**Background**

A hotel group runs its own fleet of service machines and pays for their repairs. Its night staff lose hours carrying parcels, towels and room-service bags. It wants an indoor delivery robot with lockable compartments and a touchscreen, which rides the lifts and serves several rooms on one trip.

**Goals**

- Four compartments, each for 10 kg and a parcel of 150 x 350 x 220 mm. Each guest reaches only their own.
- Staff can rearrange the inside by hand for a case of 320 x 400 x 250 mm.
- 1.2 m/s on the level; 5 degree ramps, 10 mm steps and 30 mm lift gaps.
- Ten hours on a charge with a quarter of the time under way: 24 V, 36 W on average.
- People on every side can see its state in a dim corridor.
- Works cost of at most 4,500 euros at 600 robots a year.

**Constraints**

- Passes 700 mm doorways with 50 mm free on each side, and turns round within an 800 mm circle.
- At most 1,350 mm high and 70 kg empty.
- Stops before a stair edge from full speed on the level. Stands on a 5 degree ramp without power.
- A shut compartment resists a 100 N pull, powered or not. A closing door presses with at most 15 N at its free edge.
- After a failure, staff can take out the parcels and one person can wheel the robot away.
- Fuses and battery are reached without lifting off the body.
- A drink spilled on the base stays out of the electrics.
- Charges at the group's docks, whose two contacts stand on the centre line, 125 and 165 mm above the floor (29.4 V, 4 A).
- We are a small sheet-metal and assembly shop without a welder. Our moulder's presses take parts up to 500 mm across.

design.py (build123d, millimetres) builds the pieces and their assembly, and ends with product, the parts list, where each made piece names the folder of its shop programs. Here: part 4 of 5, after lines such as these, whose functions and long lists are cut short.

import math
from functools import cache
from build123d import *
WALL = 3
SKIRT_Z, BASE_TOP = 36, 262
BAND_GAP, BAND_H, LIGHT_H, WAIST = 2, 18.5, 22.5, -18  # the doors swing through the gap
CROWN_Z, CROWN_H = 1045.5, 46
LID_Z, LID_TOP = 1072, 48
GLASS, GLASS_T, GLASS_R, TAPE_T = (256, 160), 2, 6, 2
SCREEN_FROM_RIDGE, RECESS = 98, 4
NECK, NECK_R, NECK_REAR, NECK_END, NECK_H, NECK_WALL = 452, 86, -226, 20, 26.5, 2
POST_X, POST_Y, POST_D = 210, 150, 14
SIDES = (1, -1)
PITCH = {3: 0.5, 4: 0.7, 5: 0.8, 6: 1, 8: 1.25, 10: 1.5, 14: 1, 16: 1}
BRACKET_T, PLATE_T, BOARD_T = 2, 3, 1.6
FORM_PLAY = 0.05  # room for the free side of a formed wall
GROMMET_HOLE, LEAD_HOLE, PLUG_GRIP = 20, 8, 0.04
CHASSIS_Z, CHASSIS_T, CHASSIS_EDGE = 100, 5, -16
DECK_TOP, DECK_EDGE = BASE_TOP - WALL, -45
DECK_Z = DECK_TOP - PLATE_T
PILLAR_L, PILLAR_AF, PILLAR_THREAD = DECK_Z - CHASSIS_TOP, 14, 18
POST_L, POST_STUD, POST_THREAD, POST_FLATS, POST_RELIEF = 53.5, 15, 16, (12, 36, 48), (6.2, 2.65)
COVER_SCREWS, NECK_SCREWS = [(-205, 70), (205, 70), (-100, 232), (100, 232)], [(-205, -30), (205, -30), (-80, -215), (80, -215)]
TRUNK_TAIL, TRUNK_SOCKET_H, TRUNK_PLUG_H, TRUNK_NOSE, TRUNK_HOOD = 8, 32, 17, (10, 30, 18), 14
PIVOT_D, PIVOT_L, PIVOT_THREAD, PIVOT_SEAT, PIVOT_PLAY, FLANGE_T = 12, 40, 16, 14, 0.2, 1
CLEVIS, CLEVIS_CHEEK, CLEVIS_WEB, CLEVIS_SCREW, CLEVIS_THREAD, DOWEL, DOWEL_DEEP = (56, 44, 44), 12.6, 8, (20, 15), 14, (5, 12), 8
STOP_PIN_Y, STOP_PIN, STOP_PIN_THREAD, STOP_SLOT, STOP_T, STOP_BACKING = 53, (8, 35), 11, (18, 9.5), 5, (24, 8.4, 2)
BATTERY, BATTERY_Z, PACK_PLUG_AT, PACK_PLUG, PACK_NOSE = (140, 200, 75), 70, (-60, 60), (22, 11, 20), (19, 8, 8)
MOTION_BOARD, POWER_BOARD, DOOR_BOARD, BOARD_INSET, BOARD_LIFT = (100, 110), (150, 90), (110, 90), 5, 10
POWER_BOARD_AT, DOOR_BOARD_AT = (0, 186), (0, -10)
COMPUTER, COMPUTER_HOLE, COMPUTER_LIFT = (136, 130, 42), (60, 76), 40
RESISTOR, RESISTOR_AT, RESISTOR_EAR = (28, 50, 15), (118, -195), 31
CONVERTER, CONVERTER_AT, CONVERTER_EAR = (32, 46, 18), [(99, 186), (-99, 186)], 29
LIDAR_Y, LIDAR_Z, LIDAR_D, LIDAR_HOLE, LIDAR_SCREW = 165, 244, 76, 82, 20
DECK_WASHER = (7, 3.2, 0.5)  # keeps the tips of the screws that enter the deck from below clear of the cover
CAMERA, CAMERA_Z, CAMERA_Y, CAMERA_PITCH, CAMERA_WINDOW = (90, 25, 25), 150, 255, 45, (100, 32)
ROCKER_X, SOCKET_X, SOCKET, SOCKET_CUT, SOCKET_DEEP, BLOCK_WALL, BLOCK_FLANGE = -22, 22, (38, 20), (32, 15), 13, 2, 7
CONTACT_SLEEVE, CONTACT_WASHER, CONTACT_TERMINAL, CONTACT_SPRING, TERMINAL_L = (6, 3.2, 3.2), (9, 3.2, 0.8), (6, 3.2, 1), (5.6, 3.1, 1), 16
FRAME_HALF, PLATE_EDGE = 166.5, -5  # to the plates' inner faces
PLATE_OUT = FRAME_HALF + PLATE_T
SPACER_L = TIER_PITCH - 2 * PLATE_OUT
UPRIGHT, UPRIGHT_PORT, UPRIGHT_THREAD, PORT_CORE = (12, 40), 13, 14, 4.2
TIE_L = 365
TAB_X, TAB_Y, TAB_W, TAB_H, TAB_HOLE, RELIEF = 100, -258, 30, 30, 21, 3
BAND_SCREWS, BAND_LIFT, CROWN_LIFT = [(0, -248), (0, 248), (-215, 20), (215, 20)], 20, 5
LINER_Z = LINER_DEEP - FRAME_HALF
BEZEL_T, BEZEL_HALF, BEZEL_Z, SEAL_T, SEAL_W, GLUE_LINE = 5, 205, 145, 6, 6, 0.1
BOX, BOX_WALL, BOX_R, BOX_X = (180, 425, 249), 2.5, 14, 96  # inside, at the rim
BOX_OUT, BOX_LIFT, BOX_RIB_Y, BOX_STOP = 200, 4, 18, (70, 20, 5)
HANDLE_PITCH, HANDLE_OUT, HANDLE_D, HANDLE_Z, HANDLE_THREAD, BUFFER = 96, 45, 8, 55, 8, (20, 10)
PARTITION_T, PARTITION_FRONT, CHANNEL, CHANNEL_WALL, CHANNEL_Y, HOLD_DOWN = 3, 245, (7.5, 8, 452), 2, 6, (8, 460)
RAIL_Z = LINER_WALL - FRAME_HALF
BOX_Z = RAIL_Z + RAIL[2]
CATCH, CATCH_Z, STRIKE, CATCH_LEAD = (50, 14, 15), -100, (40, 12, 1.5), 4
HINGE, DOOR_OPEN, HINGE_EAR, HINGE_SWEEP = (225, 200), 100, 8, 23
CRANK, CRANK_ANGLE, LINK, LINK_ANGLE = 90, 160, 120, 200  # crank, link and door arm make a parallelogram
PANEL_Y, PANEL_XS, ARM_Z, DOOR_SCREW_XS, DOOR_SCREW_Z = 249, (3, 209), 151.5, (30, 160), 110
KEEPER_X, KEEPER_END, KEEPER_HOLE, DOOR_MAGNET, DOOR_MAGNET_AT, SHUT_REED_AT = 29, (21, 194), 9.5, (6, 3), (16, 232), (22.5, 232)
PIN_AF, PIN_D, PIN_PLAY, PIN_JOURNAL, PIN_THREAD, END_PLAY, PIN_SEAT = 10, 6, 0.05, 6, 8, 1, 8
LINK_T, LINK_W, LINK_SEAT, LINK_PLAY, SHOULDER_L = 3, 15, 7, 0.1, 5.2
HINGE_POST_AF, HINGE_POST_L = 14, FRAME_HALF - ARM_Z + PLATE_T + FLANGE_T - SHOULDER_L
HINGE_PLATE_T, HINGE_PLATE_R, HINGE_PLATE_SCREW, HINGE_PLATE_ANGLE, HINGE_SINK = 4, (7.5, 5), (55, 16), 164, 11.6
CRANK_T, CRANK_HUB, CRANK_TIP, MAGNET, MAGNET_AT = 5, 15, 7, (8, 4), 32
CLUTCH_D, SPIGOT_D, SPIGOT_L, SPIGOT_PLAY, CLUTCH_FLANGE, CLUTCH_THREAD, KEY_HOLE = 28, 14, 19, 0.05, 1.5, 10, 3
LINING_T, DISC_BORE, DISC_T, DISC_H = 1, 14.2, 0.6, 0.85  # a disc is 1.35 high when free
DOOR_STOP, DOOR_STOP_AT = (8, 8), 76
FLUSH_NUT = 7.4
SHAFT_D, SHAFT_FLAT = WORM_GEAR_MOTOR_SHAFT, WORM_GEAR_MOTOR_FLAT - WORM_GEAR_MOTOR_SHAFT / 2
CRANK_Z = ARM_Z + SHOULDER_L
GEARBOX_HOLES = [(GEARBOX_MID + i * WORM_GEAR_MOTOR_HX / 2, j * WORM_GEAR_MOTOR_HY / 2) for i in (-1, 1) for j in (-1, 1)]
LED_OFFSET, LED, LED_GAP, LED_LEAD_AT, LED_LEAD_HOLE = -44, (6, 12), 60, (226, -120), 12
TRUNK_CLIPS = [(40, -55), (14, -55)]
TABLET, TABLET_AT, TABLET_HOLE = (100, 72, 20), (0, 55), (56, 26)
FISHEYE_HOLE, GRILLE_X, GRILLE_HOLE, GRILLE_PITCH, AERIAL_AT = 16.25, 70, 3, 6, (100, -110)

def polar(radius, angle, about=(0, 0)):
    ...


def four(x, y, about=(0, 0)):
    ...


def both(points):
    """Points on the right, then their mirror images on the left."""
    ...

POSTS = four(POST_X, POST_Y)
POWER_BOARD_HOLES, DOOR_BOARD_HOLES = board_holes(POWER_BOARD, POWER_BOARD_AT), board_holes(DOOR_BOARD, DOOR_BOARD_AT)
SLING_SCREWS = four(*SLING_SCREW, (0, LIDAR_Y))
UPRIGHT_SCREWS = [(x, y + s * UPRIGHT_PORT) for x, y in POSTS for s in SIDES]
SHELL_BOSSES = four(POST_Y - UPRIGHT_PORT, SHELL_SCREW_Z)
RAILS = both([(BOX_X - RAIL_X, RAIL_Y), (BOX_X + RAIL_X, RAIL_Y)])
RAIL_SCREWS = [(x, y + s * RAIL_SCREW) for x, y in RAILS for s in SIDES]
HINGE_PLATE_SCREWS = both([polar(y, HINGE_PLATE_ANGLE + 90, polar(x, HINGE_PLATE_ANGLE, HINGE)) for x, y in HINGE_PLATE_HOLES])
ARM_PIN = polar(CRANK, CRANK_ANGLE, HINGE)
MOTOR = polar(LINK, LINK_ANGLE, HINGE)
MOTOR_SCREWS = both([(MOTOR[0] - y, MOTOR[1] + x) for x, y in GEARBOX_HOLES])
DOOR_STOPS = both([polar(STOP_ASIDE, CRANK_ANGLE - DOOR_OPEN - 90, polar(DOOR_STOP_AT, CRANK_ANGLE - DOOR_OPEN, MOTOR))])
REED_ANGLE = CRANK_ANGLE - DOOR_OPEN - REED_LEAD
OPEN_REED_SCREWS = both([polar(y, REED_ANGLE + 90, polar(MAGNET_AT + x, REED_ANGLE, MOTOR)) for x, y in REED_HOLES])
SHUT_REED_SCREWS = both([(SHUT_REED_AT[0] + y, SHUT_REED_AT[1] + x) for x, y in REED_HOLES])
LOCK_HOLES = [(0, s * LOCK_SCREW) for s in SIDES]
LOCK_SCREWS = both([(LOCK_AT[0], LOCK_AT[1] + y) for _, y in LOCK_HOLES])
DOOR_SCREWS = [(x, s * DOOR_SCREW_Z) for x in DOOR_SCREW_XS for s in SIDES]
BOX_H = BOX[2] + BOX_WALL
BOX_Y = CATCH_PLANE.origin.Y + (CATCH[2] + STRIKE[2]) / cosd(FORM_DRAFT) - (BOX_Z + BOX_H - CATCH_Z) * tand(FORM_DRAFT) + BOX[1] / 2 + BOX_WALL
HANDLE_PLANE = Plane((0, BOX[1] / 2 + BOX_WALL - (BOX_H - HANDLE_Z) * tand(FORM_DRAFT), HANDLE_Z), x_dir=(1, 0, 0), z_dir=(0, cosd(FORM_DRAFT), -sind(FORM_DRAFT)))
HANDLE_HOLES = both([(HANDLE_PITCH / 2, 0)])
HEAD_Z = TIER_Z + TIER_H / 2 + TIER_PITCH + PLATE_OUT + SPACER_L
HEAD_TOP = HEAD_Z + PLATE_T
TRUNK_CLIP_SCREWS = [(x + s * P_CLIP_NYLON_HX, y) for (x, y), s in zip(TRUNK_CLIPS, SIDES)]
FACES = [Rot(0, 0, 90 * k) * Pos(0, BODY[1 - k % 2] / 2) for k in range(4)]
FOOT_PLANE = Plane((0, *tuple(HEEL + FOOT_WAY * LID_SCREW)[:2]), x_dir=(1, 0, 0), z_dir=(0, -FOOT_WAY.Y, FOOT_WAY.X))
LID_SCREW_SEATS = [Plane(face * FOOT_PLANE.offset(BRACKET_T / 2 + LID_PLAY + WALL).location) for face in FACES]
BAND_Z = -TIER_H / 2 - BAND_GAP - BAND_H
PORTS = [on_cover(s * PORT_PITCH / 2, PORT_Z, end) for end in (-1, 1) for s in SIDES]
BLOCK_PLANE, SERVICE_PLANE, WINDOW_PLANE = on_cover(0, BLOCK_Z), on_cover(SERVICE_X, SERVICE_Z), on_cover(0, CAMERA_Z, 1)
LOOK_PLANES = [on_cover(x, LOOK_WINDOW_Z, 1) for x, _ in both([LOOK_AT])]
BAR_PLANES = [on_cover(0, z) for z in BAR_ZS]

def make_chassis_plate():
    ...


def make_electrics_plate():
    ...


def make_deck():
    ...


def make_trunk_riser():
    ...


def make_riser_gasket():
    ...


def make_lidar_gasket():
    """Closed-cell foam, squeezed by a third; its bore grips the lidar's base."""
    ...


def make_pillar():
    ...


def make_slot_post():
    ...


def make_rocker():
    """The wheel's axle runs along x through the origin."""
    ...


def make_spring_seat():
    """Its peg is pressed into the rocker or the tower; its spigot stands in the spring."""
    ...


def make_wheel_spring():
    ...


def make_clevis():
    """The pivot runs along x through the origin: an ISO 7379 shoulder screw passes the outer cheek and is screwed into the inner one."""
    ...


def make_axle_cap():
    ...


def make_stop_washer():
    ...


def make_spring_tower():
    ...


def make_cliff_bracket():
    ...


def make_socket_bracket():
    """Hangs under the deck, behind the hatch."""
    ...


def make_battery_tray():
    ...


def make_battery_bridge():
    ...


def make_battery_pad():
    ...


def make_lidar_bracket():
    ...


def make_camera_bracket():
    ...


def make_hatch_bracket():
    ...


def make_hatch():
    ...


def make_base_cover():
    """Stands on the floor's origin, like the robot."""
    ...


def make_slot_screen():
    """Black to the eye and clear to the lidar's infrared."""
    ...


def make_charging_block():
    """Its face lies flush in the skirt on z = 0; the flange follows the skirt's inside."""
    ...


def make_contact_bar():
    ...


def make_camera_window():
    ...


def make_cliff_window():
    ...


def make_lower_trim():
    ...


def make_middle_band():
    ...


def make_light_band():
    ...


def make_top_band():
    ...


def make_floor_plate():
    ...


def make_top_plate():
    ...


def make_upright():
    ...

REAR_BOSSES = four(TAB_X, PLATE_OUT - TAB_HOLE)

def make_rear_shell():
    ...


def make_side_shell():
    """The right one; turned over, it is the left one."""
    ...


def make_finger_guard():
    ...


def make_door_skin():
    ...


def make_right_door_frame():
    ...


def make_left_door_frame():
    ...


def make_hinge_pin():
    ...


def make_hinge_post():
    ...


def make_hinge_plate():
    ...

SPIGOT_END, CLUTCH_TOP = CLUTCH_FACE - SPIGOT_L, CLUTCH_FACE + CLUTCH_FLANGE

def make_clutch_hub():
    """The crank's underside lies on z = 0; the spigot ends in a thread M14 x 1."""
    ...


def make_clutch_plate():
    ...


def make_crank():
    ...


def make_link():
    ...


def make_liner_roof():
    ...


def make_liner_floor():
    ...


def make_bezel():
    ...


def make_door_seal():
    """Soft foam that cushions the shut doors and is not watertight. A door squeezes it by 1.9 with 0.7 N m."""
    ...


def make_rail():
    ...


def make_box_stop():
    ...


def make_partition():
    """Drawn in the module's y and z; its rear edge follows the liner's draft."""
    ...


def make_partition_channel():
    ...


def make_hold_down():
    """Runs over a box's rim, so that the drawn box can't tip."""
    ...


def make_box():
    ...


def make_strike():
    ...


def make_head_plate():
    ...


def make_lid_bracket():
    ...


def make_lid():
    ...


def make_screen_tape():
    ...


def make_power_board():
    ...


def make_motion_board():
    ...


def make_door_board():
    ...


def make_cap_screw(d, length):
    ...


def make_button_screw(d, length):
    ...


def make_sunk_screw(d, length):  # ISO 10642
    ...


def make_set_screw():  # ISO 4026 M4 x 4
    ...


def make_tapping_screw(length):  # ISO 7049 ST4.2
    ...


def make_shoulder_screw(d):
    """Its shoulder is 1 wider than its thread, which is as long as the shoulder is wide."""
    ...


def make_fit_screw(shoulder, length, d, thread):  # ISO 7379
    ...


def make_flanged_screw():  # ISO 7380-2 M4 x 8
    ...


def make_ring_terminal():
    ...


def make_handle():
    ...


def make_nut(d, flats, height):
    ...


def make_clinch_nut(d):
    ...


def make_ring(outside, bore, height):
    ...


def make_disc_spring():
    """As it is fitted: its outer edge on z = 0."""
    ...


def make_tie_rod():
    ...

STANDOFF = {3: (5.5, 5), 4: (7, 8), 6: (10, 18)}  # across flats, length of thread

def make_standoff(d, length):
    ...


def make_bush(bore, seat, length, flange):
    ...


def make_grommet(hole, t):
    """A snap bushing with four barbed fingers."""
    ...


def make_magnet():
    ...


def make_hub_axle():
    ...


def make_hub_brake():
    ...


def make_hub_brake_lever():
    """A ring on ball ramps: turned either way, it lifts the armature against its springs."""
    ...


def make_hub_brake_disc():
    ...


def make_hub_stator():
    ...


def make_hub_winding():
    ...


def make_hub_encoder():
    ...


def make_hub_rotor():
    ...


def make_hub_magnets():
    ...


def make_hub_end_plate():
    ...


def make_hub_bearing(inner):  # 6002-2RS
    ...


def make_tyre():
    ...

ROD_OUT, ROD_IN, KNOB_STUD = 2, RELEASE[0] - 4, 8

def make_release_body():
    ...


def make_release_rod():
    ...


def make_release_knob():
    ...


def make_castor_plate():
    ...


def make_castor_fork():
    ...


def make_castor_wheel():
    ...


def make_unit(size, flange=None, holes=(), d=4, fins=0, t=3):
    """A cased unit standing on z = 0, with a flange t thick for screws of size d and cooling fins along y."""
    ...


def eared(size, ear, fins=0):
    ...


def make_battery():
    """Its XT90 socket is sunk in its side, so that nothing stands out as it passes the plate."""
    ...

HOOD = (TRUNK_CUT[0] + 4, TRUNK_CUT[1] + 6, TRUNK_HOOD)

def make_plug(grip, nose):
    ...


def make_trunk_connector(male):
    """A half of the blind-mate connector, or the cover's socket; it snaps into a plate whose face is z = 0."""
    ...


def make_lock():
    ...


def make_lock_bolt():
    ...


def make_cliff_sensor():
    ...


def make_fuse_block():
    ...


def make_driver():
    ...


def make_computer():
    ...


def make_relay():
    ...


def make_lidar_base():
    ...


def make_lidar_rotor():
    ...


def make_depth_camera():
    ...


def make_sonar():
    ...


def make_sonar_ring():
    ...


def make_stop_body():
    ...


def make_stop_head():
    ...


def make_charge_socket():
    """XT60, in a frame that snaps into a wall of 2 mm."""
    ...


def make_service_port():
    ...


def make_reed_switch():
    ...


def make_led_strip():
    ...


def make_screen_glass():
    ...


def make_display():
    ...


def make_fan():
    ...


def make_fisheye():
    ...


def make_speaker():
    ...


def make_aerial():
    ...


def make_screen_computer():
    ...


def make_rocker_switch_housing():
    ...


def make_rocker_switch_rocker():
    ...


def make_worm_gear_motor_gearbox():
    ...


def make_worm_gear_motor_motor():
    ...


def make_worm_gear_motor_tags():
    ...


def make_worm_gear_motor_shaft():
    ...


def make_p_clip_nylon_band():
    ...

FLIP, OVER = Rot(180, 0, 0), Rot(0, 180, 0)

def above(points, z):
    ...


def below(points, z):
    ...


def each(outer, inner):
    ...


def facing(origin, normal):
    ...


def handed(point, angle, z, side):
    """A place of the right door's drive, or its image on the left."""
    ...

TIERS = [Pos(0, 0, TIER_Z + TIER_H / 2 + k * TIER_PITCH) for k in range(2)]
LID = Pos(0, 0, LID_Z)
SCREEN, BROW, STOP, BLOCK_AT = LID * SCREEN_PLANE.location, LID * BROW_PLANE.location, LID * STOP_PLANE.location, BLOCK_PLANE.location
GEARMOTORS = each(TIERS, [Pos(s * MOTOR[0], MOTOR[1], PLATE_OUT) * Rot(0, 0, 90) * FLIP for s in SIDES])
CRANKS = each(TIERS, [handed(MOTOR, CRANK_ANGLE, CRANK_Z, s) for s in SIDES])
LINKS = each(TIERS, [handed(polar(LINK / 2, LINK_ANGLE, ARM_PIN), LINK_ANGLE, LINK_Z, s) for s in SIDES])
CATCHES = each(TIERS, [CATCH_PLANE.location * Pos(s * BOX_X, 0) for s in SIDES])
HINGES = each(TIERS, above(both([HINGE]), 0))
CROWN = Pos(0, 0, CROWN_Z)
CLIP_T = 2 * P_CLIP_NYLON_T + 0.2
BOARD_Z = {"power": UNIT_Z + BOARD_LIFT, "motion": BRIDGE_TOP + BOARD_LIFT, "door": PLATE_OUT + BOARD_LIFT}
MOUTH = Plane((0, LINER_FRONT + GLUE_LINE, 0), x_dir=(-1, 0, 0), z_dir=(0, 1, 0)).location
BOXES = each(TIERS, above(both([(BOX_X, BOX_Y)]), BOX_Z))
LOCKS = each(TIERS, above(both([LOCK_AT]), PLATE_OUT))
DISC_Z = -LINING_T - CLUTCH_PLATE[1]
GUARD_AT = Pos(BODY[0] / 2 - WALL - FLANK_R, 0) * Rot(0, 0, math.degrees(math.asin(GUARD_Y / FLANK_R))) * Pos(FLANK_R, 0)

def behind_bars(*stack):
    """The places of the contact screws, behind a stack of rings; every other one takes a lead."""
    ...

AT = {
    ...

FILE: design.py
    "Lidar bracket washer": below(SLING_SCREWS, DECK_Z - BRACKET_T),
    "Lidar bracket screw": below(SLING_SCREWS, DECK_Z - BRACKET_T - DECK_WASHER[2]),
    "Lidar base": [Pos(0, LIDAR_Y, LIDAR_Z)],
    "Lidar rotor": [Pos(0, LIDAR_Y, LIDAR_Z)],
    "Lidar screw": below(four(LIDAR_SCREW, LIDAR_SCREW, (0, LIDAR_Y)), LIDAR_Z - BRACKET_T),
    "Lidar gasket": [Pos(0, LIDAR_Y, DECK_TOP)],
    "Slot post": above(POSTS, DECK_TOP),
    "Base cover": [Pos()],
    "Cover screw": above(COVER_SCREWS, BASE_TOP),
    "Charging block": [BLOCK_AT],
    "Main switch": [BLOCK_AT * Pos(ROCKER_X, 0)],
    "Main switch rocker": [BLOCK_AT * Pos(ROCKER_X, 0)],
    "Charge socket": [BLOCK_AT * Pos(SOCKET_X, 0)],
    "Contact bar": [plane.location for plane in BAR_PLANES],
    "Contact sleeve": behind_bars(),
    "Contact washer": behind_bars(CONTACT_SLEEVE),
    "Contact screw": behind_bars(CONTACT_SLEEVE, CONTACT_WASHER)[1::2],
    "Ring terminal": behind_bars(CONTACT_SLEEVE, CONTACT_WASHER)[::2],
    "Terminal washer": behind_bars(CONTACT_SLEEVE, CONTACT_WASHER, CONTACT_TERMINAL)[::2],
    "Terminal screw": behind_bars(CONTACT_SLEEVE, CONTACT_WASHER, CONTACT_TERMINAL, CONTACT_SPRING)[::2],
    "Stop button": [STOP],
    "Stop button head": [STOP],
    "Stop button nut": [STOP * Pos(0, 0, -WALL) * FLIP],
    "Sonar": [plane.location for plane in PORTS],
    "Sonar ring": [plane.location for plane in PORTS],
    "Service port": [SERVICE_PLANE.location],
    "Camera window": [WINDOW_PLANE.location * Pos(0, 0, -WALL - 0.3)],
    "Cliff window": [plane.location * Pos(0, 0, -WALL - 0.1) for plane in LOOK_PLANES],
    "Slot screen": [Pos(0, 0, BASE_TOP)],
    "Slot screen screw": above(NECK_SCREWS, BASE_TOP + NECK_WALL),
    "Tie rod": each(TIERS, above(POSTS, TIE_L / 2)),
    "Spacer": each(TIERS, above(POSTS, PLATE_OUT)),
    "Floor plate": each(TIERS, [Pos(0, 0, -PLATE_OUT)]),
    "Top plate": each(TIERS, [Pos(0, 0, PLATE_OUT)]),
    "Upright": each(TIERS, [Pos(x, y) * Rot(0, 0, 180 * (y < 0)) for x, y in POSTS]),
    "Floor screw": each(TIERS, below(UPRIGHT_SCREWS, -PLATE_OUT)),
    "Top screw": each(TIERS, above(UPRIGHT_SCREWS, PLATE_OUT)),
    "Rear shell": TIERS,
    "Rear shell screw": each(TIERS, [facing((x, TAB_Y + PLATE_T, z), (0, 1, 0)) for x, z in REAR_BOSSES]),
    "Side shell": each(TIERS, [Pos(), OVER]),
    "Finger guard": each(TIERS, [GUARD_AT, OVER * GUARD_AT]),
    "Side shell screw": each(TIERS, [facing((s * (POST_X - UPRIGHT[0] / 2), y, z), (-s, 0, 0)) for s in SIDES for y, z in SHELL_BOSSES]),
    "Liner floor": each(TIERS, [Pos(0, 0, LINER_Z)]),
    "Liner roof": each(TIERS, [Pos(0, 0, LINER_Z) * OVER]),
    "Bezel": each(TIERS, [MOUTH]),
    "Door seal": each(TIERS, [MOUTH * Pos(0, 0, BEZEL_T)]),
    "Box catch": CATCHES,
    "Rail": each(TIERS, above(RAILS, RAIL_Z)),
    "Rail nut": each(TIERS, below(RAIL_SCREWS, -PLATE_OUT)),
    "Rail screw": each(TIERS, above(RAIL_SCREWS, BOX_Z - 0.2)),
    "Box stop": each(TIERS, above(both([(BOX_X, BOX_Y + BOX_RIB_Y + BOX_OUT + BOX_STOP[1] / 2)]), RAIL_Z)),
    "Partition channel": each(TIERS, [Pos(0, CHANNEL_Y, LINER_Z) * turn * Pos(0, 0, RAIL_Z - LINER_Z) * Rot(90, 0, 0) for turn in (Pos(), OVER)]),
    "Partition": each(TIERS, [Plane.YZ.offset(-PARTITION_T / 2).location]),
    "Hold-down": each(TIERS, [Pos(s * (PARTITION_T + HOLD_DOWN[0]) / 2, PARTITION_FRONT - HOLD_DOWN[1] / 2, BOX_Z + BOX_H + BOX_LIFT + 1 + HOLD_DOWN[0] / 2) * Rot(90, 0, 0) for s in SIDES]),
    "Box": BOXES,
    "Handle": each(BOXES, [HANDLE_PLANE.location]),
    "Handle screw": each(BOXES, each([HANDLE_PLANE.location], below(HANDLE_HOLES, -BOX_WALL))),
    "Strike": each(CATCHES, [Pos(0, 0, CATCH[2])]),
    "Door gearbox": GEARMOTORS,
    "Door motor": GEARMOTORS,
    "Door motor tags": GEARMOTORS,
    "Door motor shaft": each(CRANKS, [Pos(0, 0, PLATE_OUT - CRANK_Z) * OVER]),
    "Motor screw": each(TIERS, below(MOTOR_SCREWS, FRAME_HALF)),
    "Clutch hub": CRANKS,
    "Clutch lining": each(CRANKS, [Pos(0, 0, CRANK_T), Pos(0, 0, -LINING_T)]),
    "Clutch plate": each(CRANKS, [Pos(0, 0, DISC_Z)]),
    "Clutch spring": each(CRANKS, [Pos(0, 0, DISC_Z) * FLIP, Pos(0, 0, DISC_Z - 2 * DISC_H), Pos(0, 0, DISC_Z - 2 * DISC_H) * FLIP]),
    "Clutch nut": each(CRANKS, [Pos(0, 0, DISC_Z - 3 * DISC_H) * FLIP]),
    "Crank": CRANKS,
    "Clutch set screw": each(CRANKS, [Pos(-SHAFT_FLAT - 4, 0, CRANK_T / 2) * Rot(0, -90, 0)]),
    "Crank magnet": each(CRANKS, [Pos(MAGNET_AT, 0, CRANK_T - MAGNET[1])]),
    "Crank pin": each(CRANKS, [Pos(CRANK, 0) * FLIP]),
    "Link": LINKS,
    "Link bush": each(LINKS, below([(-LINK / 2, 0), (LINK / 2, 0)], 0)),
    "Arm pin": each(TIERS, above(both([ARM_PIN]), ARM_Z)),
    "Arm pin nut": each(TIERS, above(both([ARM_PIN]), ARM_Z - PLATE_T)),
    "Door stop": each(TIERS, below(DOOR_STOPS, FRAME_HALF)),
    "Door stop screw": each(TIERS, above(DOOR_STOPS, PLATE_OUT)),
    "End switch": each(TIERS, [handed(polar(MAGNET_AT, REED_ANGLE, MOTOR), REED_ANGLE, PLATE_OUT, s) for s in SIDES]
                       + each(above(both([SHUT_REED_AT]), FRAME_HALF), [Rot(0, 0, 90) * FLIP])),
    "End switch screw": each(TIERS, above(OPEN_REED_SCREWS, PLATE_OUT + 3) + below(SHUT_REED_SCREWS, FRAME_HALF - 3)),
    "Lock": LOCKS,
    "Lock bolt": LOCKS,
    "Lock screw": each(TIERS, below(LOCK_SCREWS, FRAME_HALF)),
    "Door magnet": each(TIERS, above(both([DOOR_MAGNET_AT]), ARM_Z - DOOR_MAGNET[1])),
    "Door buffer": each(TIERS, [facing((s * BOX_X, PANEL_Y - PLATE_T, BOX_Z + HANDLE_Z), (0, -1, 0)) for s in SIDES]),
    "Door skin": each(TIERS, [Pos(), OVER]),
    "Right door frame": TIERS,
    "Left door frame": TIERS,
    "Door screw": each(TIERS, [facing((x, PANEL_Y - PLATE_T, z), (0, -1, 0)) for x, z in both(DOOR_SCREWS)]),
    "Hinge bush": each(HINGES, [Pos(0, 0, z) * FLIP for z in (-ARM_Z, ARM_Z - PLATE_T)]),
    "Hinge pin": each(HINGES, [Pos(0, 0, -FRAME_HALF)]),
    "Hinge post": each(HINGES, [Pos(0, 0, FRAME_HALF - HINGE_POST_L)]),
    "Hinge bolt": each(HINGES, [Pos(0, 0, FRAME_HALF - HINGE_POST_L) * FLIP]),
    "Hinge plate": each(TIERS, [handed(HINGE, HINGE_PLATE_ANGLE, PLATE_OUT, s) for s in SIDES]),
    "Hinge plate screw": each(TIERS, below(HINGE_PLATE_SCREWS, FRAME_HALF)),
    "Hinge pin screw": each(HINGES, [Pos(0, 0, -PLATE_OUT) * FLIP]),
    "Hinge post screw": each(HINGES, [Pos(0, 0, PLATE_OUT + HINGE_PLATE_T - 0.2)]),
    "Door board": each(TIERS, above([DOOR_BOARD_AT], BOARD_Z["door"])),
    "Door board standoff": each(TIERS, above(DOOR_BOARD_HOLES, PLATE_OUT)),
    "Door standoff screw": each(TIERS, below(DOOR_BOARD_HOLES, FRAME_HALF)),
    "Door board screw": each(TIERS, above(DOOR_BOARD_HOLES, BOARD_Z["door"] + BOARD_T)),
    "Band standoff": each(TIERS, below(BAND_SCREWS, -PLATE_OUT)),
    "Band standoff screw": each(TIERS, above(BAND_SCREWS, -FRAME_HALF - 0.2)),
    "Lower trim": [TIERS[0] * Pos(0, 0, BAND_Z)],
    "Trim screw": each(TIERS[:1], below(BAND_SCREWS, BAND_Z - FORM_PLAY)),
    "Middle band": [TIERS[1] * Pos(0, 0, BAND_Z)],
    "Light band": [TIERS[1] * Pos(0, 0, BAND_Z - LIGHT_H)],
    "LED strip": [TIERS[1] * Pos(0, 0, BAND_Z - WALL)],
    "LED grommet": [TIERS[1] * Pos(*LED_LEAD_AT, -FRAME_HALF)],
    "Band screw": each(TIERS[1:], below(BAND_SCREWS, BAND_Z - WALL)),
    "Top band": [CROWN],
    "Top band nut": each(TIERS[1:], below(BAND_SCREWS, FRAME_HALF)),
    "Top band sleeve": each(TIERS[1:], above(BAND_SCREWS, PLATE_OUT)),
    "Top band screw": above(BAND_SCREWS, CROWN_Z + WALL),
    "Head plate": [Pos(0, 0, HEAD_Z)],
    "Head screw": above(POSTS, HEAD_TOP),
    "Screen computer": above([TABLET_AT], HEAD_TOP),
    "Screen computer fan": above([TABLET_AT], HEAD_TOP + TABLET[2]),
    "Screen computer screw": above(four(*TABLET_HOLE, TABLET_AT), HEAD_TOP + 3),
    "Trunk clip nut": below(TRUNK_CLIP_SCREWS, HEAD_Z),
    "Trunk clip": [Pos(x, y, HEAD_TOP) * Rot(0, 0, 90 - 90 * s) for (x, y), s in zip(TRUNK_CLIPS, SIDES)],
    "Trunk clip screw": above(TRUNK_CLIP_SCREWS, HEAD_TOP + CLIP_T),
    "Lid": [LID],
    "Lid bracket": each([CROWN], FACES),
    "Lid nut": each([CROWN], each(FACES, [FOOT_PLANE.offset(-BRACKET_T / 2).location * FLIP])),
    "Lid screw": each([CROWN], [seat.location * Pos(0, 0, FORM_PLAY) for seat in LID_SCREW_SEATS]),
    "Screen tape": [SCREEN * Pos(0, 0, -RECESS)],
    "Screen glass": [SCREEN],
    "Display": [SCREEN * Pos(0, 0, -GLASS_T)],
    "Fisheye camera": [BROW],
    "Fisheye nut": [BROW * Pos(0, 0, -WALL) * FLIP],
    "Speaker": [BROW * Pos(-GRILLE_X, 0, -WALL)],
    "Aerial": above(both([AERIAL_AT]), LID_Z + LID_TOP - WALL),
}

if __name__ == "__main__":
    assembly = Compound(children=[
        *[at * make_chassis_plate() for at in AT["Chassis plate"]],  # Chassis plate
        *[at * make_clinch_nut(6) for at in AT["Castor nut"]],  # Castor nut
        *[at * make_castor_plate() for at in AT["Castor plate"]],  # Castor plate
        *[at * make_castor_fork() for at in AT["Castor fork"]],  # Castor fork
        *[at * make_castor_wheel() for at in AT["Castor wheel"]],  # Castor wheel
        *[at * make_button_screw(6, 12) for at in AT["Castor screw"]],  # Castor screw
        *[at * make_pillar() for at in AT["Pillar"]],  # Pillar
        *[at * make_button_screw(8, 16) for at in AT["Pillar screw"]],  # Pillar screw
        *[at * make_rocker() for at in AT["Rocker"]],  # Rocker
        *[at * make_bush(PIVOT_D, PIVOT_SEAT, 12, 20) for at in AT["Pivot bush"]],  # Pivot bush
        *[at * make_axle_cap() for at in AT["Axle cap"]],  # Axle cap
        *[at * make_cap_screw(6, 20) for at in AT["Cap screw"]],  # Cap screw
        *[at * make_spring_seat() for at in AT["Spring seat"]],  # Spring seat
        *[at * make_wheel_spring() for at in AT["Wheel spring"]],  # Wheel spring
        *[at * make_spring_tower() for at in AT["Spring tower"]],  # Spring tower
        *[at * make_button_screw(4, 8) for at in AT["Tower screw"]],  # Tower screw
        *[at * make_clevis() for at in AT["Clevis"]],  # Clevis
        *[at * make_ring(DOWEL[0], 0, DOWEL[1]) for at in AT["Clevis dowel"]],  # Clevis dowel
        *[at * make_button_screw(6, 16) for at in AT["Clevis screw"]],  # Clevis screw
        *[at * make_fit_screw(PIVOT_D, PIVOT_L, 10, PIVOT_THREAD) for at in AT["Pivot pin"]],  # Pivot pin
        *[at * make_fit_screw(*STOP_PIN, 6, STOP_PIN_THREAD) for at in AT["Stop pin"]],  # Stop pin
        *[at * make_stop_washer() for at in AT["Droop washer"]],  # Droop washer
        *[at * make_stop_washer() for at in AT["Bump washer"]],  # Bump washer
        *[at * make_ring(*STOP_BACKING) for at in AT["Backing washer"]],  # Backing washer
        *[at * make_grommet(GROMMET_HOLE, CHASSIS_T) for at in AT["Grommet"]],  # Grommet
        *[at * make_hub_brake() for at in AT["Hub brake"]],  # Hub brake
        *[at * make_hub_brake_disc() for at in AT["Hub brake disc"]],  # Hub brake disc
        *[at * make_hub_brake_lever() for at in AT["Hub brake lever"]],  # Hub brake lever
        *[at * make_hub_axle() for at in AT["Hub axle"]],  # Hub axle
        *[at * make_hub_stator() for at in AT["Hub stator"]],  # Hub stator
        *[at * make_hub_winding() for at in AT["Hub winding"]],  # Hub winding
        *[at * make_hub_encoder() for at in AT["Hub encoder"]],  # Hub encoder
        *[at * make_hub_rotor() for at in AT["Hub rotor"]],  # Hub rotor
        *[at * make_hub_magnets() for at in AT["Hub magnets"]],  # Hub magnets
        *[at * make_hub_end_plate() for at in AT["Hub end plate"]],  # Hub end plate
        *[at * make_tyre() for at in AT["Hub tyre"]],  # Hub tyre
        *[at * make_hub_bearing(True) for at in AT["Hub bearing inner"]],  # Hub bearing inner
        *[at * make_hub_bearing(False) for at in AT["Hub bearing outer"]],  # Hub bearing outer
        *[at * make_release_body() for at in AT["Brake release"]],  # Brake release
        *[at * make_release_rod() for at in AT["Release rod"]],  # Release rod
        *[at * make_release_knob() for at in AT["Release knob"]],  # Release knob
        *[at * make_electrics_plate() for at in AT["Electrics plate"]],  # Electrics plate
        *[at * make_button_screw(4, 8) for at in AT["Electrics screw"]],  # Electrics screw
        *[at * make_battery_tray() for at in AT["Battery tray"]],  # Battery tray
        *[at * make_button_screw(4, 6) for at in AT["Tray screw"]],  # Tray screw
        *[at * make_battery() for at in AT["Battery"]],  # Battery
        *[at * make_plug(PACK_PLUG, PACK_NOSE) for at in AT["Battery plug"]],  # Battery plug
        *[at * make_battery_pad() for at in AT["Battery pad"]],  # Battery pad
        *[at * make_battery_bridge() for at in AT["Battery bridge"]],  # Battery bridge
        *[at * make_button_screw(4, 6) for at in AT["Bridge screw"]],  # Bridge screw
        *[at * make_driver() for at in AT["Wheel driver"]],  # Wheel driver
        *[at * make_relay() for at in AT["Relay"]],  # Relay

        *[at * make_fuse_block() for at in AT["Fuse block"]],  # Fuse block
        *[at * eared(RESISTOR, RESISTOR_EAR, 4) for at in AT["Brake resistor"]],  # Brake resistor
        *[at * eared(CONVERTER, CONVERTER_EAR, 9) for at in AT["Converter 12 V"]],  # Converter 12 V
        *[at * eared(CONVERTER, CONVERTER_EAR, 9) for at in AT["Converter 5 V"]],  # Converter 5 V
        *[at * make_button_screw(4, 8) for at in AT["Unit screw"]],  # Unit screw
        *[at * make_cliff_sensor() for at in AT["Cliff sensor"]],  # Cliff sensor
        *[at * make_button_screw(3, 8) for at in AT["Cliff sensor screw"]],  # Cliff sensor screw
        *[at * make_cliff_bracket() for at in AT["Cliff bracket"]],  # Cliff bracket
        *[at * make_button_screw(4, 8) for at in AT["Cliff bracket screw"]],  # Cliff bracket screw
        *[at * make_hatch_bracket() for at in AT["Hatch bracket"]],  # Hatch bracket
        *[at * make_clinch_nut(4) for at in AT["Hatch nut"]],  # Hatch nut
        *[at * make_button_screw(4, 6) for at in AT["Hatch bracket screw"]],  # Hatch bracket screw
        *[at * make_hatch() for at in AT["Hatch"]],  # Hatch
        *[at * make_button_screw(4, 8) for at in AT["Hatch screw"]],  # Hatch screw
        *[at * make_power_board() for at in AT["Power board"]],  # Power board
        *[at * make_motion_board() for at in AT["Motion board"]],  # Motion board
        *[at * make_standoff(3, BOARD_LIFT) for at in AT["Base board standoff"]],  # Base board standoff
        *[at * make_button_screw(3, 8) for at in AT["Power standoff screw"]],  # Power standoff screw
        *[at * make_button_screw(3, 6) for at in AT["Motion standoff screw"]],  # Motion standoff screw
        *[at * make_button_screw(3, 6) for at in AT["Base board screw"]],  # Base board screw
        *[at * make_standoff(4, COMPUTER_LIFT) for at in AT["Computer standoff"]],  # Computer standoff
        *[at * make_button_screw(4, 8) for at in AT["Computer standoff screw"]],  # Computer standoff screw
        *[at * make_computer() for at in AT["Navigation computer"]],  # Navigation computer
        *[at * make_button_screw(4, 8) for at in AT["Computer screw"]],  # Computer screw
        *[at * make_camera_bracket() for at in AT["Camera bracket"]],  # Camera bracket
        *[at * make_button_screw(4, 6) for at in AT["Camera bracket screw"]],  # Camera bracket screw
        *[at * make_depth_camera() for at in AT["Depth camera"]],  # Depth camera
        *[at * make_button_screw(3, 6) for at in AT["Camera screw"]],  # Camera screw
        *[at * make_deck() for at in AT["Deck"]],  # Deck
        *[at * make_clinch_nut(4) for at in AT["Deck nut"]],  # Deck nut
        *[at * make_riser_gasket() for at in AT["Riser gasket"]],  # Riser gasket
        *[at * make_trunk_riser() for at in AT["Trunk riser"]],  # Trunk riser
        *[at * make_button_screw(3, 8) for at in AT["Riser screw"]],  # Riser screw
        *[at * make_socket_bracket() for at in AT["Socket bracket"]],  # Socket bracket
        *[at * make_ring(*DECK_WASHER) for at in AT["Socket bracket washer"]],  # Socket bracket washer
        *[at * make_button_screw(3, 6) for at in AT["Socket bracket screw"]],  # Socket bracket screw
        *[at * make_trunk_connector(False) for at in AT["Cover socket"]],  # Cover socket
        *[at * make_plug(HOOD, TRUNK_NOSE) for at in AT["Cover plug"]],  # Cover plug
        *[at * make_trunk_connector(False) for at in AT["Trunk socket"]],  # Trunk socket
        *[at * make_trunk_connector(True) for at in AT["Trunk plug"]],  # Trunk plug
        *[at * make_plug(HOOD, TRUNK_NOSE) for at in AT["Head plug"]],  # Head plug
        *[at * make_lidar_bracket() for at in AT["Lidar bracket"]],  # Lidar bracket
        *[at * make_ring(*DECK_WASHER) for at in AT["Lidar bracket washer"]],  # Lidar bracket washer
        *[at * make_button_screw(3, 5) for at in AT["Lidar bracket screw"]],  # Lidar bracket screw
        *[at * make_lidar_base() for at in AT["Lidar base"]],  # Lidar base
        *[at * make_lidar_rotor() for at in AT["Lidar rotor"]],  # Lidar rotor
        *[at * make_button_screw(3, 6) for at in AT["Lidar screw"]],  # Lidar screw
        *[at * make_lidar_gasket() for at in AT["Lidar gasket"]],  # Lidar gasket
        *[at * make_slot_post() for at in AT["Slot post"]],  # Slot post
        *[at * make_base_cover() for at in AT["Base cover"]],  # Base cover
        *[at * make_button_screw(4, 8) for at in AT["Cover screw"]],  # Cover screw
        *[at * make_charging_block() for at in AT["Charging block"]],  # Charging block
        *[at * make_rocker_switch_housing() for at in AT["Main switch"]],  # Main switch
        *[at * make_rocker_switch_rocker() for at in AT["Main switch rocker"]],  # Main switch rocker
        *[at * make_charge_socket() for at in AT["Charge socket"]],  # Charge socket
        *[at * make_contact_bar() for at in AT["Contact bar"]],  # Contact bar
        *[at * make_ring(*CONTACT_SLEEVE) for at in AT["Contact sleeve"]],  # Contact sleeve
        *[at * make_ring(*CONTACT_WASHER) for at in AT["Contact washer"]],  # Contact washer
        *[at * make_button_screw(3, 8) for at in AT["Contact screw"]],  # Contact screw
        *[at * make_ring_terminal() for at in AT["Ring terminal"]],  # Ring terminal
        *[at * make_ring(*CONTACT_SPRING) for at in AT["Terminal washer"]],  # Terminal washer
        *[at * make_button_screw(3, 10) for at in AT["Terminal screw"]],  # Terminal screw
        *[at * make_stop_body() for at in AT["Stop button"]],  # Stop button
        *[at * make_stop_head() for at in AT["Stop button head"]],  # Stop button head
        *[at * make_nut(16, 19, 3) for at in AT["Stop button nut"]],  # Stop button nut
        *[at * make_sonar() for at in AT["Sonar"]],  # Sonar
        *[at * make_sonar_ring() for at in AT["Sonar ring"]],  # Sonar ring
        *[at * make_service_port() for at in AT["Service port"]],  # Service port
        *[at * make_camera_window() for at in AT["Camera window"]],  # Camera window
        *[at * make_cliff_window() for at in AT["Cliff window"]],  # Cliff window
        *[at * make_slot_screen() for at in AT["Slot screen"]],  # Slot screen
        *[at * make_button_screw(4, 10) for at in AT["Slot screen screw"]],  # Slot screen screw
        *[at * make_tie_rod() for at in AT["Tie rod"]],  # Tie rod
        *[at * make_standoff(6, SPACER_L) for at in AT["Spacer"]],  # Spacer
        *[at * make_floor_plate() for at in AT["Floor plate"]],  # Floor plate
        *[at * make_top_plate() for at in AT["Top plate"]],  # Top plate
        *[at * make_upright() for at in AT["Upright"]],  # Upright
        *[at * make_button_screw(5, 12) for at in AT["Floor screw"]],  # Floor screw
        *[at * make_button_screw(5, 12) for at in AT["Top screw"]],  # Top screw
        *[at * make_rear_shell() for at in AT["Rear shell"]],  # Rear shell
        *[at * make_tapping_screw(13) for at in AT["Rear shell screw"]],  # Rear shell screw
        *[at * make_side_shell() for at in AT["Side shell"]],  # Side shell
        *[at * make_finger_guard() for at in AT["Finger guard"]],  # Finger guard
        *[at * make_tapping_screw(25) for at in AT["Side shell screw"]],  # Side shell screw
        *[at * make_liner_floor() for at in AT["Liner floor"]],  # Liner floor
        *[at * make_liner_roof() for at in AT["Liner roof"]],  # Liner roof
        *[at * make_bezel() for at in AT["Bezel"]],  # Bezel
        *[at * make_door_seal() for at in AT["Door seal"]],  # Door seal
        *[at * make_unit(CATCH) for at in AT["Box catch"]],  # Box catch
        *[at * make_rail() for at in AT["Rail"]],  # Rail
        *[at * make_nut(4, 7, 3.2) for at in AT["Rail nut"]],  # Rail nut
        *[at * make_sunk_screw(4, 16) for at in AT["Rail screw"]],  # Rail screw
        *[at * make_box_stop() for at in AT["Box stop"]],  # Box stop
        *[at * make_partition_channel() for at in AT["Partition channel"]],  # Partition channel
        *[at * make_partition() for at in AT["Partition"]],  # Partition
        *[at * make_hold_down() for at in AT["Hold-down"]],  # Hold-down
        *[at * make_box() for at in AT["Box"]],  # Box
        *[at * make_handle() for at in AT["Handle"]],  # Handle
        *[at * make_flanged_screw() for at in AT["Handle screw"]],  # Handle screw
        *[at * make_strike() for at in AT["Strike"]],  # Strike
        *[at * make_worm_gear_motor_gearbox() for at in AT["Door gearbox"]],  # Door gearbox
        *[at * make_worm_gear_motor_motor() for at in AT["Door motor"]],  # Door motor
        *[at * make_worm_gear_motor_tags() for at in AT["Door motor tags"]],  # Door motor tags
        *[at * make_worm_gear_motor_shaft() for at in AT["Door motor shaft"]],  # Door motor shaft
        *[at * make_button_screw(3, 6) for at in AT["Motor screw"]],  # Motor screw
        *[at * make_clutch_hub() for at in AT["Clutch hub"]],  # Clutch hub
        *[at * make_ring(CLUTCH_D, DISC_BORE, LINING_T) for at in AT["Clutch lining"]],  # Clutch lining
        *[at * make_clutch_plate() for at in AT["Clutch plate"]],  # Clutch plate
        *[at * make_disc_spring() for at in AT["Clutch spring"]],  # Clutch spring
        *[at * make_nut(14, 21, 7) for at in AT["Clutch nut"]],  # Clutch nut
        *[at * make_crank() for at in AT["Crank"]],  # Crank
        *[at * make_set_screw() for at in AT["Clutch set screw"]],  # Clutch set screw
        *[at * make_magnet() for at in AT["Crank magnet"]],  # Crank magnet
        *[at * make_shoulder_screw(4) for at in AT["Crank pin"]],  # Crank pin
        *[at * make_link() for at in AT["Link"]],  # Link
        *[at * make_bush(5, LINK_SEAT, LINK_T + FLANGE_T, 11) for at in AT["Link bush"]],  # Link bush
        *[at * make_shoulder_screw(4) for at in AT["Arm pin"]],  # Arm pin
        *[at * make_ring(FLUSH_NUT, 4, PLATE_T) for at in AT["Arm pin nut"]],  # Arm pin nut
        *[at * make_ring(DOOR_STOP[0], 4, DOOR_STOP[1]) for at in AT["Door stop"]],  # Door stop
        *[at * make_button_screw(4, 8) for at in AT["Door stop screw"]],  # Door stop screw
        *[at * make_reed_switch() for at in AT["End switch"]],  # End switch
        *[at * make_button_screw(3, 6) for at in AT["End switch screw"]],  # End switch screw
        *[at * make_lock() for at in AT["Lock"]],  # Lock
        *[at * make_lock_bolt() for at in AT["Lock bolt"]],  # Lock bolt
        *[at * make_button_screw(3, 6) for at in AT["Lock screw"]],  # Lock screw
        *[at * make_ring(DOOR_MAGNET[0], 0, DOOR_MAGNET[1]) for at in AT["Door magnet"]],  # Door magnet
        *[at * make_ring(BUFFER[0], 0, BUFFER[1]) for at in AT["Door buffer"]],  # Door buffer
        *[at * make_door_skin() for at in AT["Door skin"]],  # Door skin
        *[at * make_right_door_frame() for at in AT["Right door frame"]],  # Right door frame
        *[at * make_left_door_frame() for at in AT["Left door frame"]],  # Left door frame
        *[at * make_tapping_screw(13) for at in AT["Door screw"]],  # Door screw
        *[at * make_bush(PIN_D, PIN_SEAT, 4, 12) for at in AT["Hinge bush"]],  # Hinge bush
        *[at * make_hinge_pin() for at in AT["Hinge pin"]],  # Hinge pin
        *[at * make_hinge_post() for at in AT["Hinge post"]],  # Hinge post
        *[at * make_shoulder_screw(5) for at in AT["Hinge bolt"]],  # Hinge bolt
        *[at * make_hinge_plate() for at in AT["Hinge plate"]],  # Hinge plate
        *[at * make_button_screw(3, 6) for at in AT["Hinge plate screw"]],  # Hinge plate screw
        *[at * make_button_screw(5, 10) for at in AT["Hinge pin screw"]],  # Hinge pin screw
        *[at * make_sunk_screw(5, 12) for at in AT["Hinge post screw"]],  # Hinge post screw
        *[at * make_door_board() for at in AT["Door board"]],  # Door board
        *[at * make_standoff(3, BOARD_LIFT) for at in AT["Door board standoff"]],  # Door board standoff
        *[at * make_button_screw(3, 6) for at in AT["Door standoff screw"]],  # Door standoff screw
        *[at * make_button_screw(3, 6) for at in AT["Door board screw"]],  # Door board screw
        *[at * make_standoff(4, BAND_LIFT) for at in AT["Band standoff"]],  # Band standoff
        *[at * make_sunk_screw(4, 10) for at in AT["Band standoff screw"]],  # Band standoff screw
        *[at * make_lower_trim() for at in AT["Lower trim"]],  # Lower trim
        *[at * make_button_screw(4, 8) for at in AT["Trim screw"]],  # Trim screw
        *[at * make_middle_band() for at in AT["Middle band"]],  # Middle band
        *[at * make_light_band() for at in AT["Light band"]],  # Light band
        *[at * make_led_strip() for at in AT["LED strip"]],  # LED strip
        *[at * make_grommet(LED_LEAD_HOLE, PLATE_T) for at in AT["LED grommet"]],  # LED grommet
        *[at * make_button_screw(4, 12) for at in AT["Band screw"]],  # Band screw
        *[at * make_top_band() for at in AT["Top band"]],  # Top band
        *[at * make_clinch_nut(4) for at in AT["Top band nut"]],  # Top band nut
        *[at * make_ring(8, 4.3, CROWN_LIFT) for at in AT["Top band sleeve"]],  # Top band sleeve
        *[at * make_button_screw(4, 16) for at in AT["Top band screw"]],  # Top band screw
        *[at * make_head_plate() for at in AT["Head plate"]],  # Head plate
        *[at * make_button_screw(6, 12) for at in AT["Head screw"]],  # Head screw
        *[at * make_screen_computer() for at in AT["Screen computer"]],  # Screen computer
        *[at * make_fan() for at in AT["Screen computer fan"]],  # Screen computer fan
        *[at * make_button_screw(3, 6) for at in AT["Screen computer screw"]],  # Screen computer screw
        *[at * make_clinch_nut(4) for at in AT["Trunk clip nut"]],  # Trunk clip nut
        *[at * make_p_clip_nylon_band() for at in AT["Trunk clip"]],  # Trunk clip
        *[at * make_button_screw(4, 8) for at in AT["Trunk clip screw"]],  # Trunk clip screw
        *[at * make_lid() for at in AT["Lid"]],  # Lid
        *[at * make_lid_bracket() for at in AT["Lid bracket"]],  # Lid bracket
        *[at * make_clinch_nut(4) for at in AT["Lid nut"]],  # Lid nut
        *[at * make_flanged_screw() for at in AT["Lid screw"]],  # Lid screw
        *[at * make_screen_tape() for at in AT["Screen tape"]],  # Screen tape
        *[at * make_screen_glass() for at in AT["Screen glass"]],  # Screen glass
        *[at * make_display() for at in AT["Display"]],  # Display
        *[at * make_fisheye() for at in AT["Fisheye camera"]],  # Fisheye camera
        *[at * make_nut(16, 19, 3) for at in AT["Fisheye nut"]],  # Fisheye nut
        *[at * make_speaker() for at in AT["Speaker"]],  # Speaker
        *[at * make_aerial() for at in AT["Aerial"]],  # Aerial
    ])

    # ============================================================ Pieces
    VIOLET, BLACK = "#7074cc paint", "black plastic"
    S355, SHEET, BAR_STOCK = "structural steel S355", "aluminium 5052-H32", "aluminium 6061-T6"

    def made(material, finish, *names, folder=None, **more):
        return {name: {"folder": folder or name.lower().replace(" ", "_").replace("-", "_"), "material": material, "finish": finish, **more} for name in names}

    def thread(d, start, end, male=False, at=(0, 0)):
        return {"male": male, "d": d, "pitch": PITCH[d], "from": [*at, start], "to": [*at, end]}

    def unit(sold_as, *parts):
        """The parts of a bought unit, each (name, material, finish, grams, threads)."""
        return {name: {"bought": sold_as, "material": material, "finish": finish, "grams": grams, **({"threads": threads} if threads else {})} for name, material, finish, grams, *threads in parts}

    def standoff(name, d, length, grams):
        deep = STANDOFF[d][1]
        return unit(f"hexagon standoff M{d} x {length}, female-female, brass", (name, "brass", "brass", grams, thread(d, 0, deep), thread(d, length, length - deep)))

    # Every machine screw of the chassis, the suspension and the door drives, and each clutch and rail nut, goes in with medium thread locker.
    standard = {
        "CLINCH M4": ["Deck nut", "Hatch nut", "Top band nut", "Trunk clip nut", "Lid nut"],
        "CLINCH M6": ["Castor nut"],
        "ISO10642 M4x10": ["Band standoff screw"],
        "ISO10642 M4x16": ["Rail screw"],
        "ISO10642 M5x12": ["Hinge post screw"],
        "ISO2338 5x12": ["Clevis dowel"],
        "ISO4026 M4x4": ["Clutch set screw"],
        "ISO4035 M14x1": ["Clutch nut"],
        "ISO4032 M4": ["Rail nut"],
        "ISO4762 M6x20": ["Cap screw"],
        "ISO7089 M3": ["Socket bracket washer", "Lidar bracket washer"],
        "ISO7380 M3x5": ["Lidar bracket screw"],
        "ISO7380 M3x6": ["Motion standoff screw", "Door standoff screw", "Base board screw", "Camera screw", "Socket bracket screw", "Lidar screw", "Motor screw", "End switch screw", "Lock screw", "Hinge plate screw", "Door board screw", "Screen computer screw"],
        "ISO7380 M3x8": ["Power standoff screw", "Contact screw", "Cliff sensor screw", "Riser screw"],
        "ISO7380 M3x10": ["Terminal screw"],
        "ISO7380 M4x10": ["Slot screen screw"],
        "ISO7380 M4x12": ["Band screw"],
        "ISO7380 M4x16": ["Top band screw"],
        "ISO7380 M4x6": ["Bridge screw", "Tray screw", "Camera bracket screw", "Hatch bracket screw"],
        "ISO7380 M4x8": ["Hatch screw", "Electrics screw", "Computer standoff screw", "Door stop screw", "Trunk clip screw", "Unit screw", "Computer screw", "Cover screw", "Trim screw", "Tower screw", "Cliff bracket screw"],
        "ISO7380 M5x10": ["Hinge pin screw"],
        "ISO7380 M5x12": ["Floor screw", "Top screw"],
        "ISO7380 M6x12": ["Castor screw", "Head screw"],
        "ISO7380 M6x16": ["Clevis screw"],
        "ISO7380 M8x16": ["Pillar screw"],
        "MAGNET 6x3": ["Door magnet"],
        "MAGNET 8x4": ["Crank magnet"],
        "ROD M6x365": ["Tie rod"],
        "TAPPING 4.2x13": ["Rear shell screw", "Door screw"],
        "TAPPING 4.2x25": ["Side shell screw"],
    }
    pieces = {
        **made(S355, "black paint", "Chassis plate"), **made(SHEET, "black paint", "Deck"),
        **made(S355, "zinc steel", "Axle cap", "Hinge plate"),
        **made("mild steel S235", "zinc steel", "Strike", "Clutch plate"),
        **made("spring steel", "zinc steel", "Wheel spring"),
        **made("free-cutting steel 11SMnPb30", "zinc steel", "Pillar", threads=[thread(8, 0, PILLAR_THREAD), thread(8, PILLAR_L, PILLAR_L - PILLAR_THREAD)]),
        **made("free-cutting steel 11SMnPb30", "blackened steel", "Slot post", threads=[thread(8, -POST_STUD, -POST_RELIEF[1], True), thread(6, POST_L, POST_L - POST_THREAD)]),
        **made("free-cutting steel 11SMnPb30", "blackened steel", "Clutch hub", threads=[thread(14, SPIGOT_END, SPIGOT_END + CLUTCH_THREAD, True)]),
        **made("stainless steel 303", "stainless steel", "Hinge pin", "Hinge post"),
        **made(BAR_STOCK, "aluminium", "Rocker", "Clevis", "Crank", "Link"),
        **made("aluminium 6063-T6", "aluminium", "Upright"),
        **made(SHEET, "aluminium", "Electrics plate", "Battery tray", "Battery bridge", "Lidar bracket", "Camera bracket", "Hatch bracket", "Floor plate", "Top plate", "Head plate", "Lid bracket"),
        **made(SHEET, "aluminium", "Spring tower", "Cliff bracket", "Socket bracket", "Trunk riser"),
        **made(SHEET, "light grey paint", "Right door frame", "Left door frame"),
        **made("rubber EPDM", "#7074cc plastic", "Finger guard"),
        **made("rubber NBR", "black rubber", "Droop washer", "Bump washer", folder="stop_washer"), **made("rubber NBR", "black rubber", "Riser gasket"),
        **made("foam", "black foam", "Battery pad", "Door seal", "Screen tape", "Lidar gasket"),
        **made("ABS V0", VIOLET, "Base cover", "Hatch"), **made("ABS V0", BLACK, "Charging block"),
        **made("ABS", VIOLET, "Rear shell", "Side shell", "Door skin", "Lid"),
        **made("ABS", BLACK, "Lower trim", "Middle band", "Top band"),
        **made("ABS", "light grey plastic", "Liner floor", "Liner roof", "Bezel", "Box stop", "Partition", "Partition channel", "Hold-down"),
        **made("ABS", "white plastic", "Box"),
        **made("PC", "#dfe8ee plastic", "Light band"),
        **made("PC", BLACK, "Slot screen"),  # a grade that passes infrared, as is the windows'
        **made("acrylic", BLACK, "Camera window", "Cliff window"),
        **made("acetal (POM)", "white plastic", "Rail", "Spring seat"),
        **made("brass C360", "nickel", "Contact bar"),
        **made("FR4", "green", "Power board", "Motion board", "Door board"),
        **{name: {"bought": size} for size, names in standard.items() for name in names},
        **unit("brushless hub motor 24 V 150 W, 140 x 45 tyre, 8.5 N m, 25.5 N m peak, magnetic encoder, spring-applied brake 5 N m with hand release lever, IP65",
               ("Hub brake", "steel and copper", "zinc steel", 620), ("Hub brake disc", "aluminium and friction lining", "dark grey paint", 45), ("Hub brake lever", "steel", "zinc steel", 35),
               ("Hub axle", "steel", "steel", 95), ("Hub stator", "electrical steel", "steel", 1010), ("Hub winding", "copper", "copper", 345), ("Hub encoder", "FR4", "green", 12),
               ("Hub rotor", "steel and aluminium", "black paint", 670), ("Hub magnets", "NdFeB", "nickel", 165), ("Hub end plate", "aluminium", "aluminium", 105),
               ("Hub tyre", "rubber", "black rubber", 290), ("Hub bearing inner", "bearing steel", "steel", 8), ("Hub bearing outer", "bearing steel", "steel", 22)),
        **unit("turn-to-lock pull control, stroke 15 mm, with screw-on knob, signal contact and two lined Bowden cables",
               ("Brake release", "PA6 and steel", BLACK, 60), ("Release rod", "steel", "zinc steel", 15, thread(5, ROD_OUT, ROD_OUT - KNOB_STUD - 2)),
               ("Release knob", "PA6 and steel", BLACK, 7, thread(5, ROD_OUT, ROD_OUT - KNOB_STUD, True))),
        **unit("swivel castor, top plate 60 x 60, 75 x 25 polyurethane, 100 high, 75 kg",
               ("Castor plate", "zinc steel", "zinc steel", 86), ("Castor fork", "zinc steel", "zinc steel", 125), ("Castor wheel", "polyurethane", "light grey plastic", 75)),
        **unit("worm gear motor 24 V 10 rpm, 1 N m, 46 x 32, shaft 6 mm",
               ("Door gearbox", "zinc alloy", "zinc alloy", 95, *[thread(3, 0, -5, at=p) for p in GEARBOX_HOLES]), ("Door motor", "nickel steel", "nickel", 52),
               ("Door motor tags", "brass", "brass", 0.22), ("Door motor shaft", "steel", "steel", 8.6)),
        **unit("360 degree lidar on its brushless spindle motor, 5 V 2.5 W, 10 Hz, 76 x 41",
               ("Lidar base", "PC", BLACK, 120, *[thread(3, 0, 6, at=p) for p in four(LIDAR_SCREW, LIDAR_SCREW)]), ("Lidar rotor", "PC", BLACK, 70)),
        **unit("lithium-ion battery pack 24 V 15 Ah with BMS protection and thermistor, 30 A and 60 A peak, XT90 socket", ("Battery", "cells in an ABS case", "blue plastic", 3000)),
        **unit("XT90 cable plug, 45 A and 90 A peak", ("Battery plug", "PA66", "yellow plastic", 8)),
        **unit("two-channel hub servo driver 24 V, 15 A and 30 A peak a channel, two brake outputs, CAN", ("Wheel driver", "aluminium", "black paint", 430)),
        **unit("power relay 24 V coil, 80 A at 28 V DC, 9.5 mm load tabs", ("Relay", "PA6", BLACK, 40)),
        **unit("ATO blade fuse block with negative bus, 4 ways of 30 A: fuses 30, 7.5 and 1 A on a common feed bar, 10 A fed apart", ("Fuse block", "PA6", "red plastic", 90)),
        **unit("braking resistor 5 ohm 50 W, aluminium housed", ("Brake resistor", "aluminium", "gold", 45)),
        **unit("potted DC-DC converter 24 V to 12 V 5 A, 46 x 32 x 18", ("Converter 12 V", "aluminium", "aluminium", 55)),
        **unit("potted DC-DC converter 24 V to 5 V 5 A, 46 x 32 x 18", ("Converter 5 V", "aluminium", "aluminium", 55)),
        **unit("fanless navigation computer 12 V 12 W", ("Navigation computer", "aluminium", "dark grey paint", 720)),
        **unit("screen computer 12 V 5 W with Wi-Fi, 4G, audio amplifier and 40 mm fan", ("Screen computer", "aluminium", "dark grey paint", 170), ("Screen computer fan", "PBT", BLACK, 17)),
        **unit("10.1 inch touchscreen 12 V 3 W, bonded cover glass", ("Screen glass", "glass", "#14161c plastic", 200), ("Display", "steel and glass", "zinc steel", 260)),
        **unit("USB depth camera 5 V 2 W, 90 x 25 x 25", ("Depth camera", "aluminium", "aluminium", 72, *[thread(3, 0, 5, at=p) for p in both([(CAMERA_PITCH / 2, 0)])])),
        **unit("USB fisheye camera 215 degrees, 5 V, M16 barrel", ("Fisheye camera", "aluminium and glass", BLACK, 22, thread(16, 0, -10, True)), ("Fisheye nut", "brass", "nickel", 3, thread(16, 0, 3))),
        **unit("snap-in ultrasonic range sensor 5 V, RS485, for a 16 mm hole", ("Sonar", "PA66", BLACK, 9), ("Sonar ring", "ABS", VIOLET, 1)),
        **unit("emergency stop button 16 mm, 25 mm head, twist release, 2 NC",
               ("Stop button", "PA6", BLACK, 9, thread(16, 0, -10, True)), ("Stop button head", "PA6", "#c8203a plastic", 4), ("Stop button nut", "PA6", "grey plastic", 1.5, thread(16, 0, 3))),
        **unit("rectangular rocker switch 21 x 15, cut-out 19.2 x 13, 1-pole, 10 A", ("Main switch", "PA66", BLACK, 3), ("Main switch rocker", "PA66", BLACK, 1)),
        **unit("snap-in XT60 panel socket, 30 A", ("Charge socket", "PA66", "light grey plastic", 9)),
        **unit("snap-in USB-C panel socket", ("Service port", "PA66", BLACK, 3)),
        **unit("loudspeaker 40 mm, 4 ohm, 3 W, with adhesive gasket", ("Speaker", "steel and paper", BLACK, 30)),
        **unit("self-adhesive Wi-Fi and 4G antenna 80 x 14", ("Aerial", "polyimide", BLACK, 3)),
        **unit("side-bending LED strip in a 6 x 12 PVC channel, blue, 24 V 5 W", ("LED strip", "PVC", "blue plastic", 120)),
        **unit("flange-mount reed switch 23 x 15, 0.5 A", ("End switch", "PA66", BLACK, 3)),
        **unit("self-adhesive magnetic catch 25 N with presence contact, 50 x 14 x 15", ("Box catch", "ABS and ferrite", BLACK, 22)),
        **unit("solenoid bolt 24 V 6 W, locked by its spring, bolt 8 mm, stroke 8 mm, 4 N, with bolt contact and release knob",
               ("Lock", "steel and copper", "zinc steel", 95, *[thread(3, 0, 5, at=p) for p in LOCK_HOLES]), ("Lock bolt", "steel", "nickel", 30)),
        **unit("bow handle 8 mm, 96 centres, 45 high, M4, aluminium", ("Handle", "aluminium", "aluminium", 22, *[thread(4, 0, HANDLE_THREAD, at=p) for p in HANDLE_HOLES])),
        **unit("self-adhesive rubber bumper 20 x 10", ("Door buffer", "rubber", "black rubber", 4)),
        **unit("infrared time-of-flight floor sensor 5 V, 0.05 to 2 m, 100 Hz, RS485, flange 40 x 14, rear cable boot", ("Cliff sensor", "PC", BLACK, 6)),
        **unit("flanged composite bush 12 x 14 x 12, flange 20", ("Pivot bush", "steel, bronze and PTFE", "steel", 5)),
        **unit("shoulder screw 12 x 40, M10, ISO 7379, 12.9", ("Pivot pin", "alloy steel 12.9", "blackened steel", 59, thread(10, 0, -PIVOT_THREAD, True))),
        **unit("shoulder screw 8 x 35, M6, ISO 7379, 12.9", ("Stop pin", "alloy steel 12.9", "blackened steel", 21, thread(6, 0, -STOP_PIN_THREAD, True))),
        **unit("large washer ISO 7093 M8, 24 x 2, zinc steel", ("Backing washer", "steel", "zinc steel", 6.2)),
        **unit("flanged button head screw ISO 7380-2, M4 x 8", *[(name, "steel", "blackened steel", 1.4, thread(4, 0, -8, True)) for name in ("Lid screw", "Handle screw")]),
        **unit("flush self-clinching nut M4 for 3 mm sheet, hole 7.4", ("Arm pin nut", "stainless steel", "stainless steel", 0.7, thread(4, 0, PLATE_T))),
        **unit("flanged plain bush 6 x 8 x 4, flange 12, plastic", ("Hinge bush", "filled pa6 with solid lubricant", "dark grey plastic", 0.2)),
        **unit("flanged plain bush 5 x 7 x 4, flange 11, plastic", ("Link bush", "filled pa6 with solid lubricant", "dark grey plastic", 0.2)),
        **unit("shoulder screw 5 x 5, M4, 12.9", *[(name, "alloy steel 12.9", "blackened steel", 3, thread(4, 0, -5, True)) for name in ("Crank pin", "Arm pin")]),
        **unit("shoulder screw 6 x 5, M5, 12.9", ("Hinge bolt", "alloy steel 12.9", "blackened steel", 4, thread(5, 0, -6, True))),
        **unit("disc spring 28 x 14.2 x 0.6, 1.35 high, 245 N at 0.85", ("Clutch spring", "spring steel", "blackened steel", 2.2)),
        **unit("vulcanised fibre washer 28 x 14.2 x 1", ("Clutch lining", "vulcanised fibre", "brown", 0.6)),
        **unit("round steel standoff M4 x 8, tapped through, outside 8", ("Door stop", "steel", "zinc steel", 2.4, thread(4, 0, DOOR_STOP[1]))),
        **unit("wide washer ISO 7093 for M3, 9 x 3.2 x 0.8, brass", ("Contact washer", "brass", "brass", 0.4)),
        **unit("brass spacer sleeve 6 x 3.2 x 3.2", ("Contact sleeve", "brass", "brass", 0.5)),
        **unit("bare ring terminal M3, 1.5 mm2", ("Ring terminal", "copper", "tin", 0.7)),
        **unit("spring lock washer DIN 7980 for M3, 2 high when free", ("Terminal washer", "spring steel", "zinc steel", 0.1)),
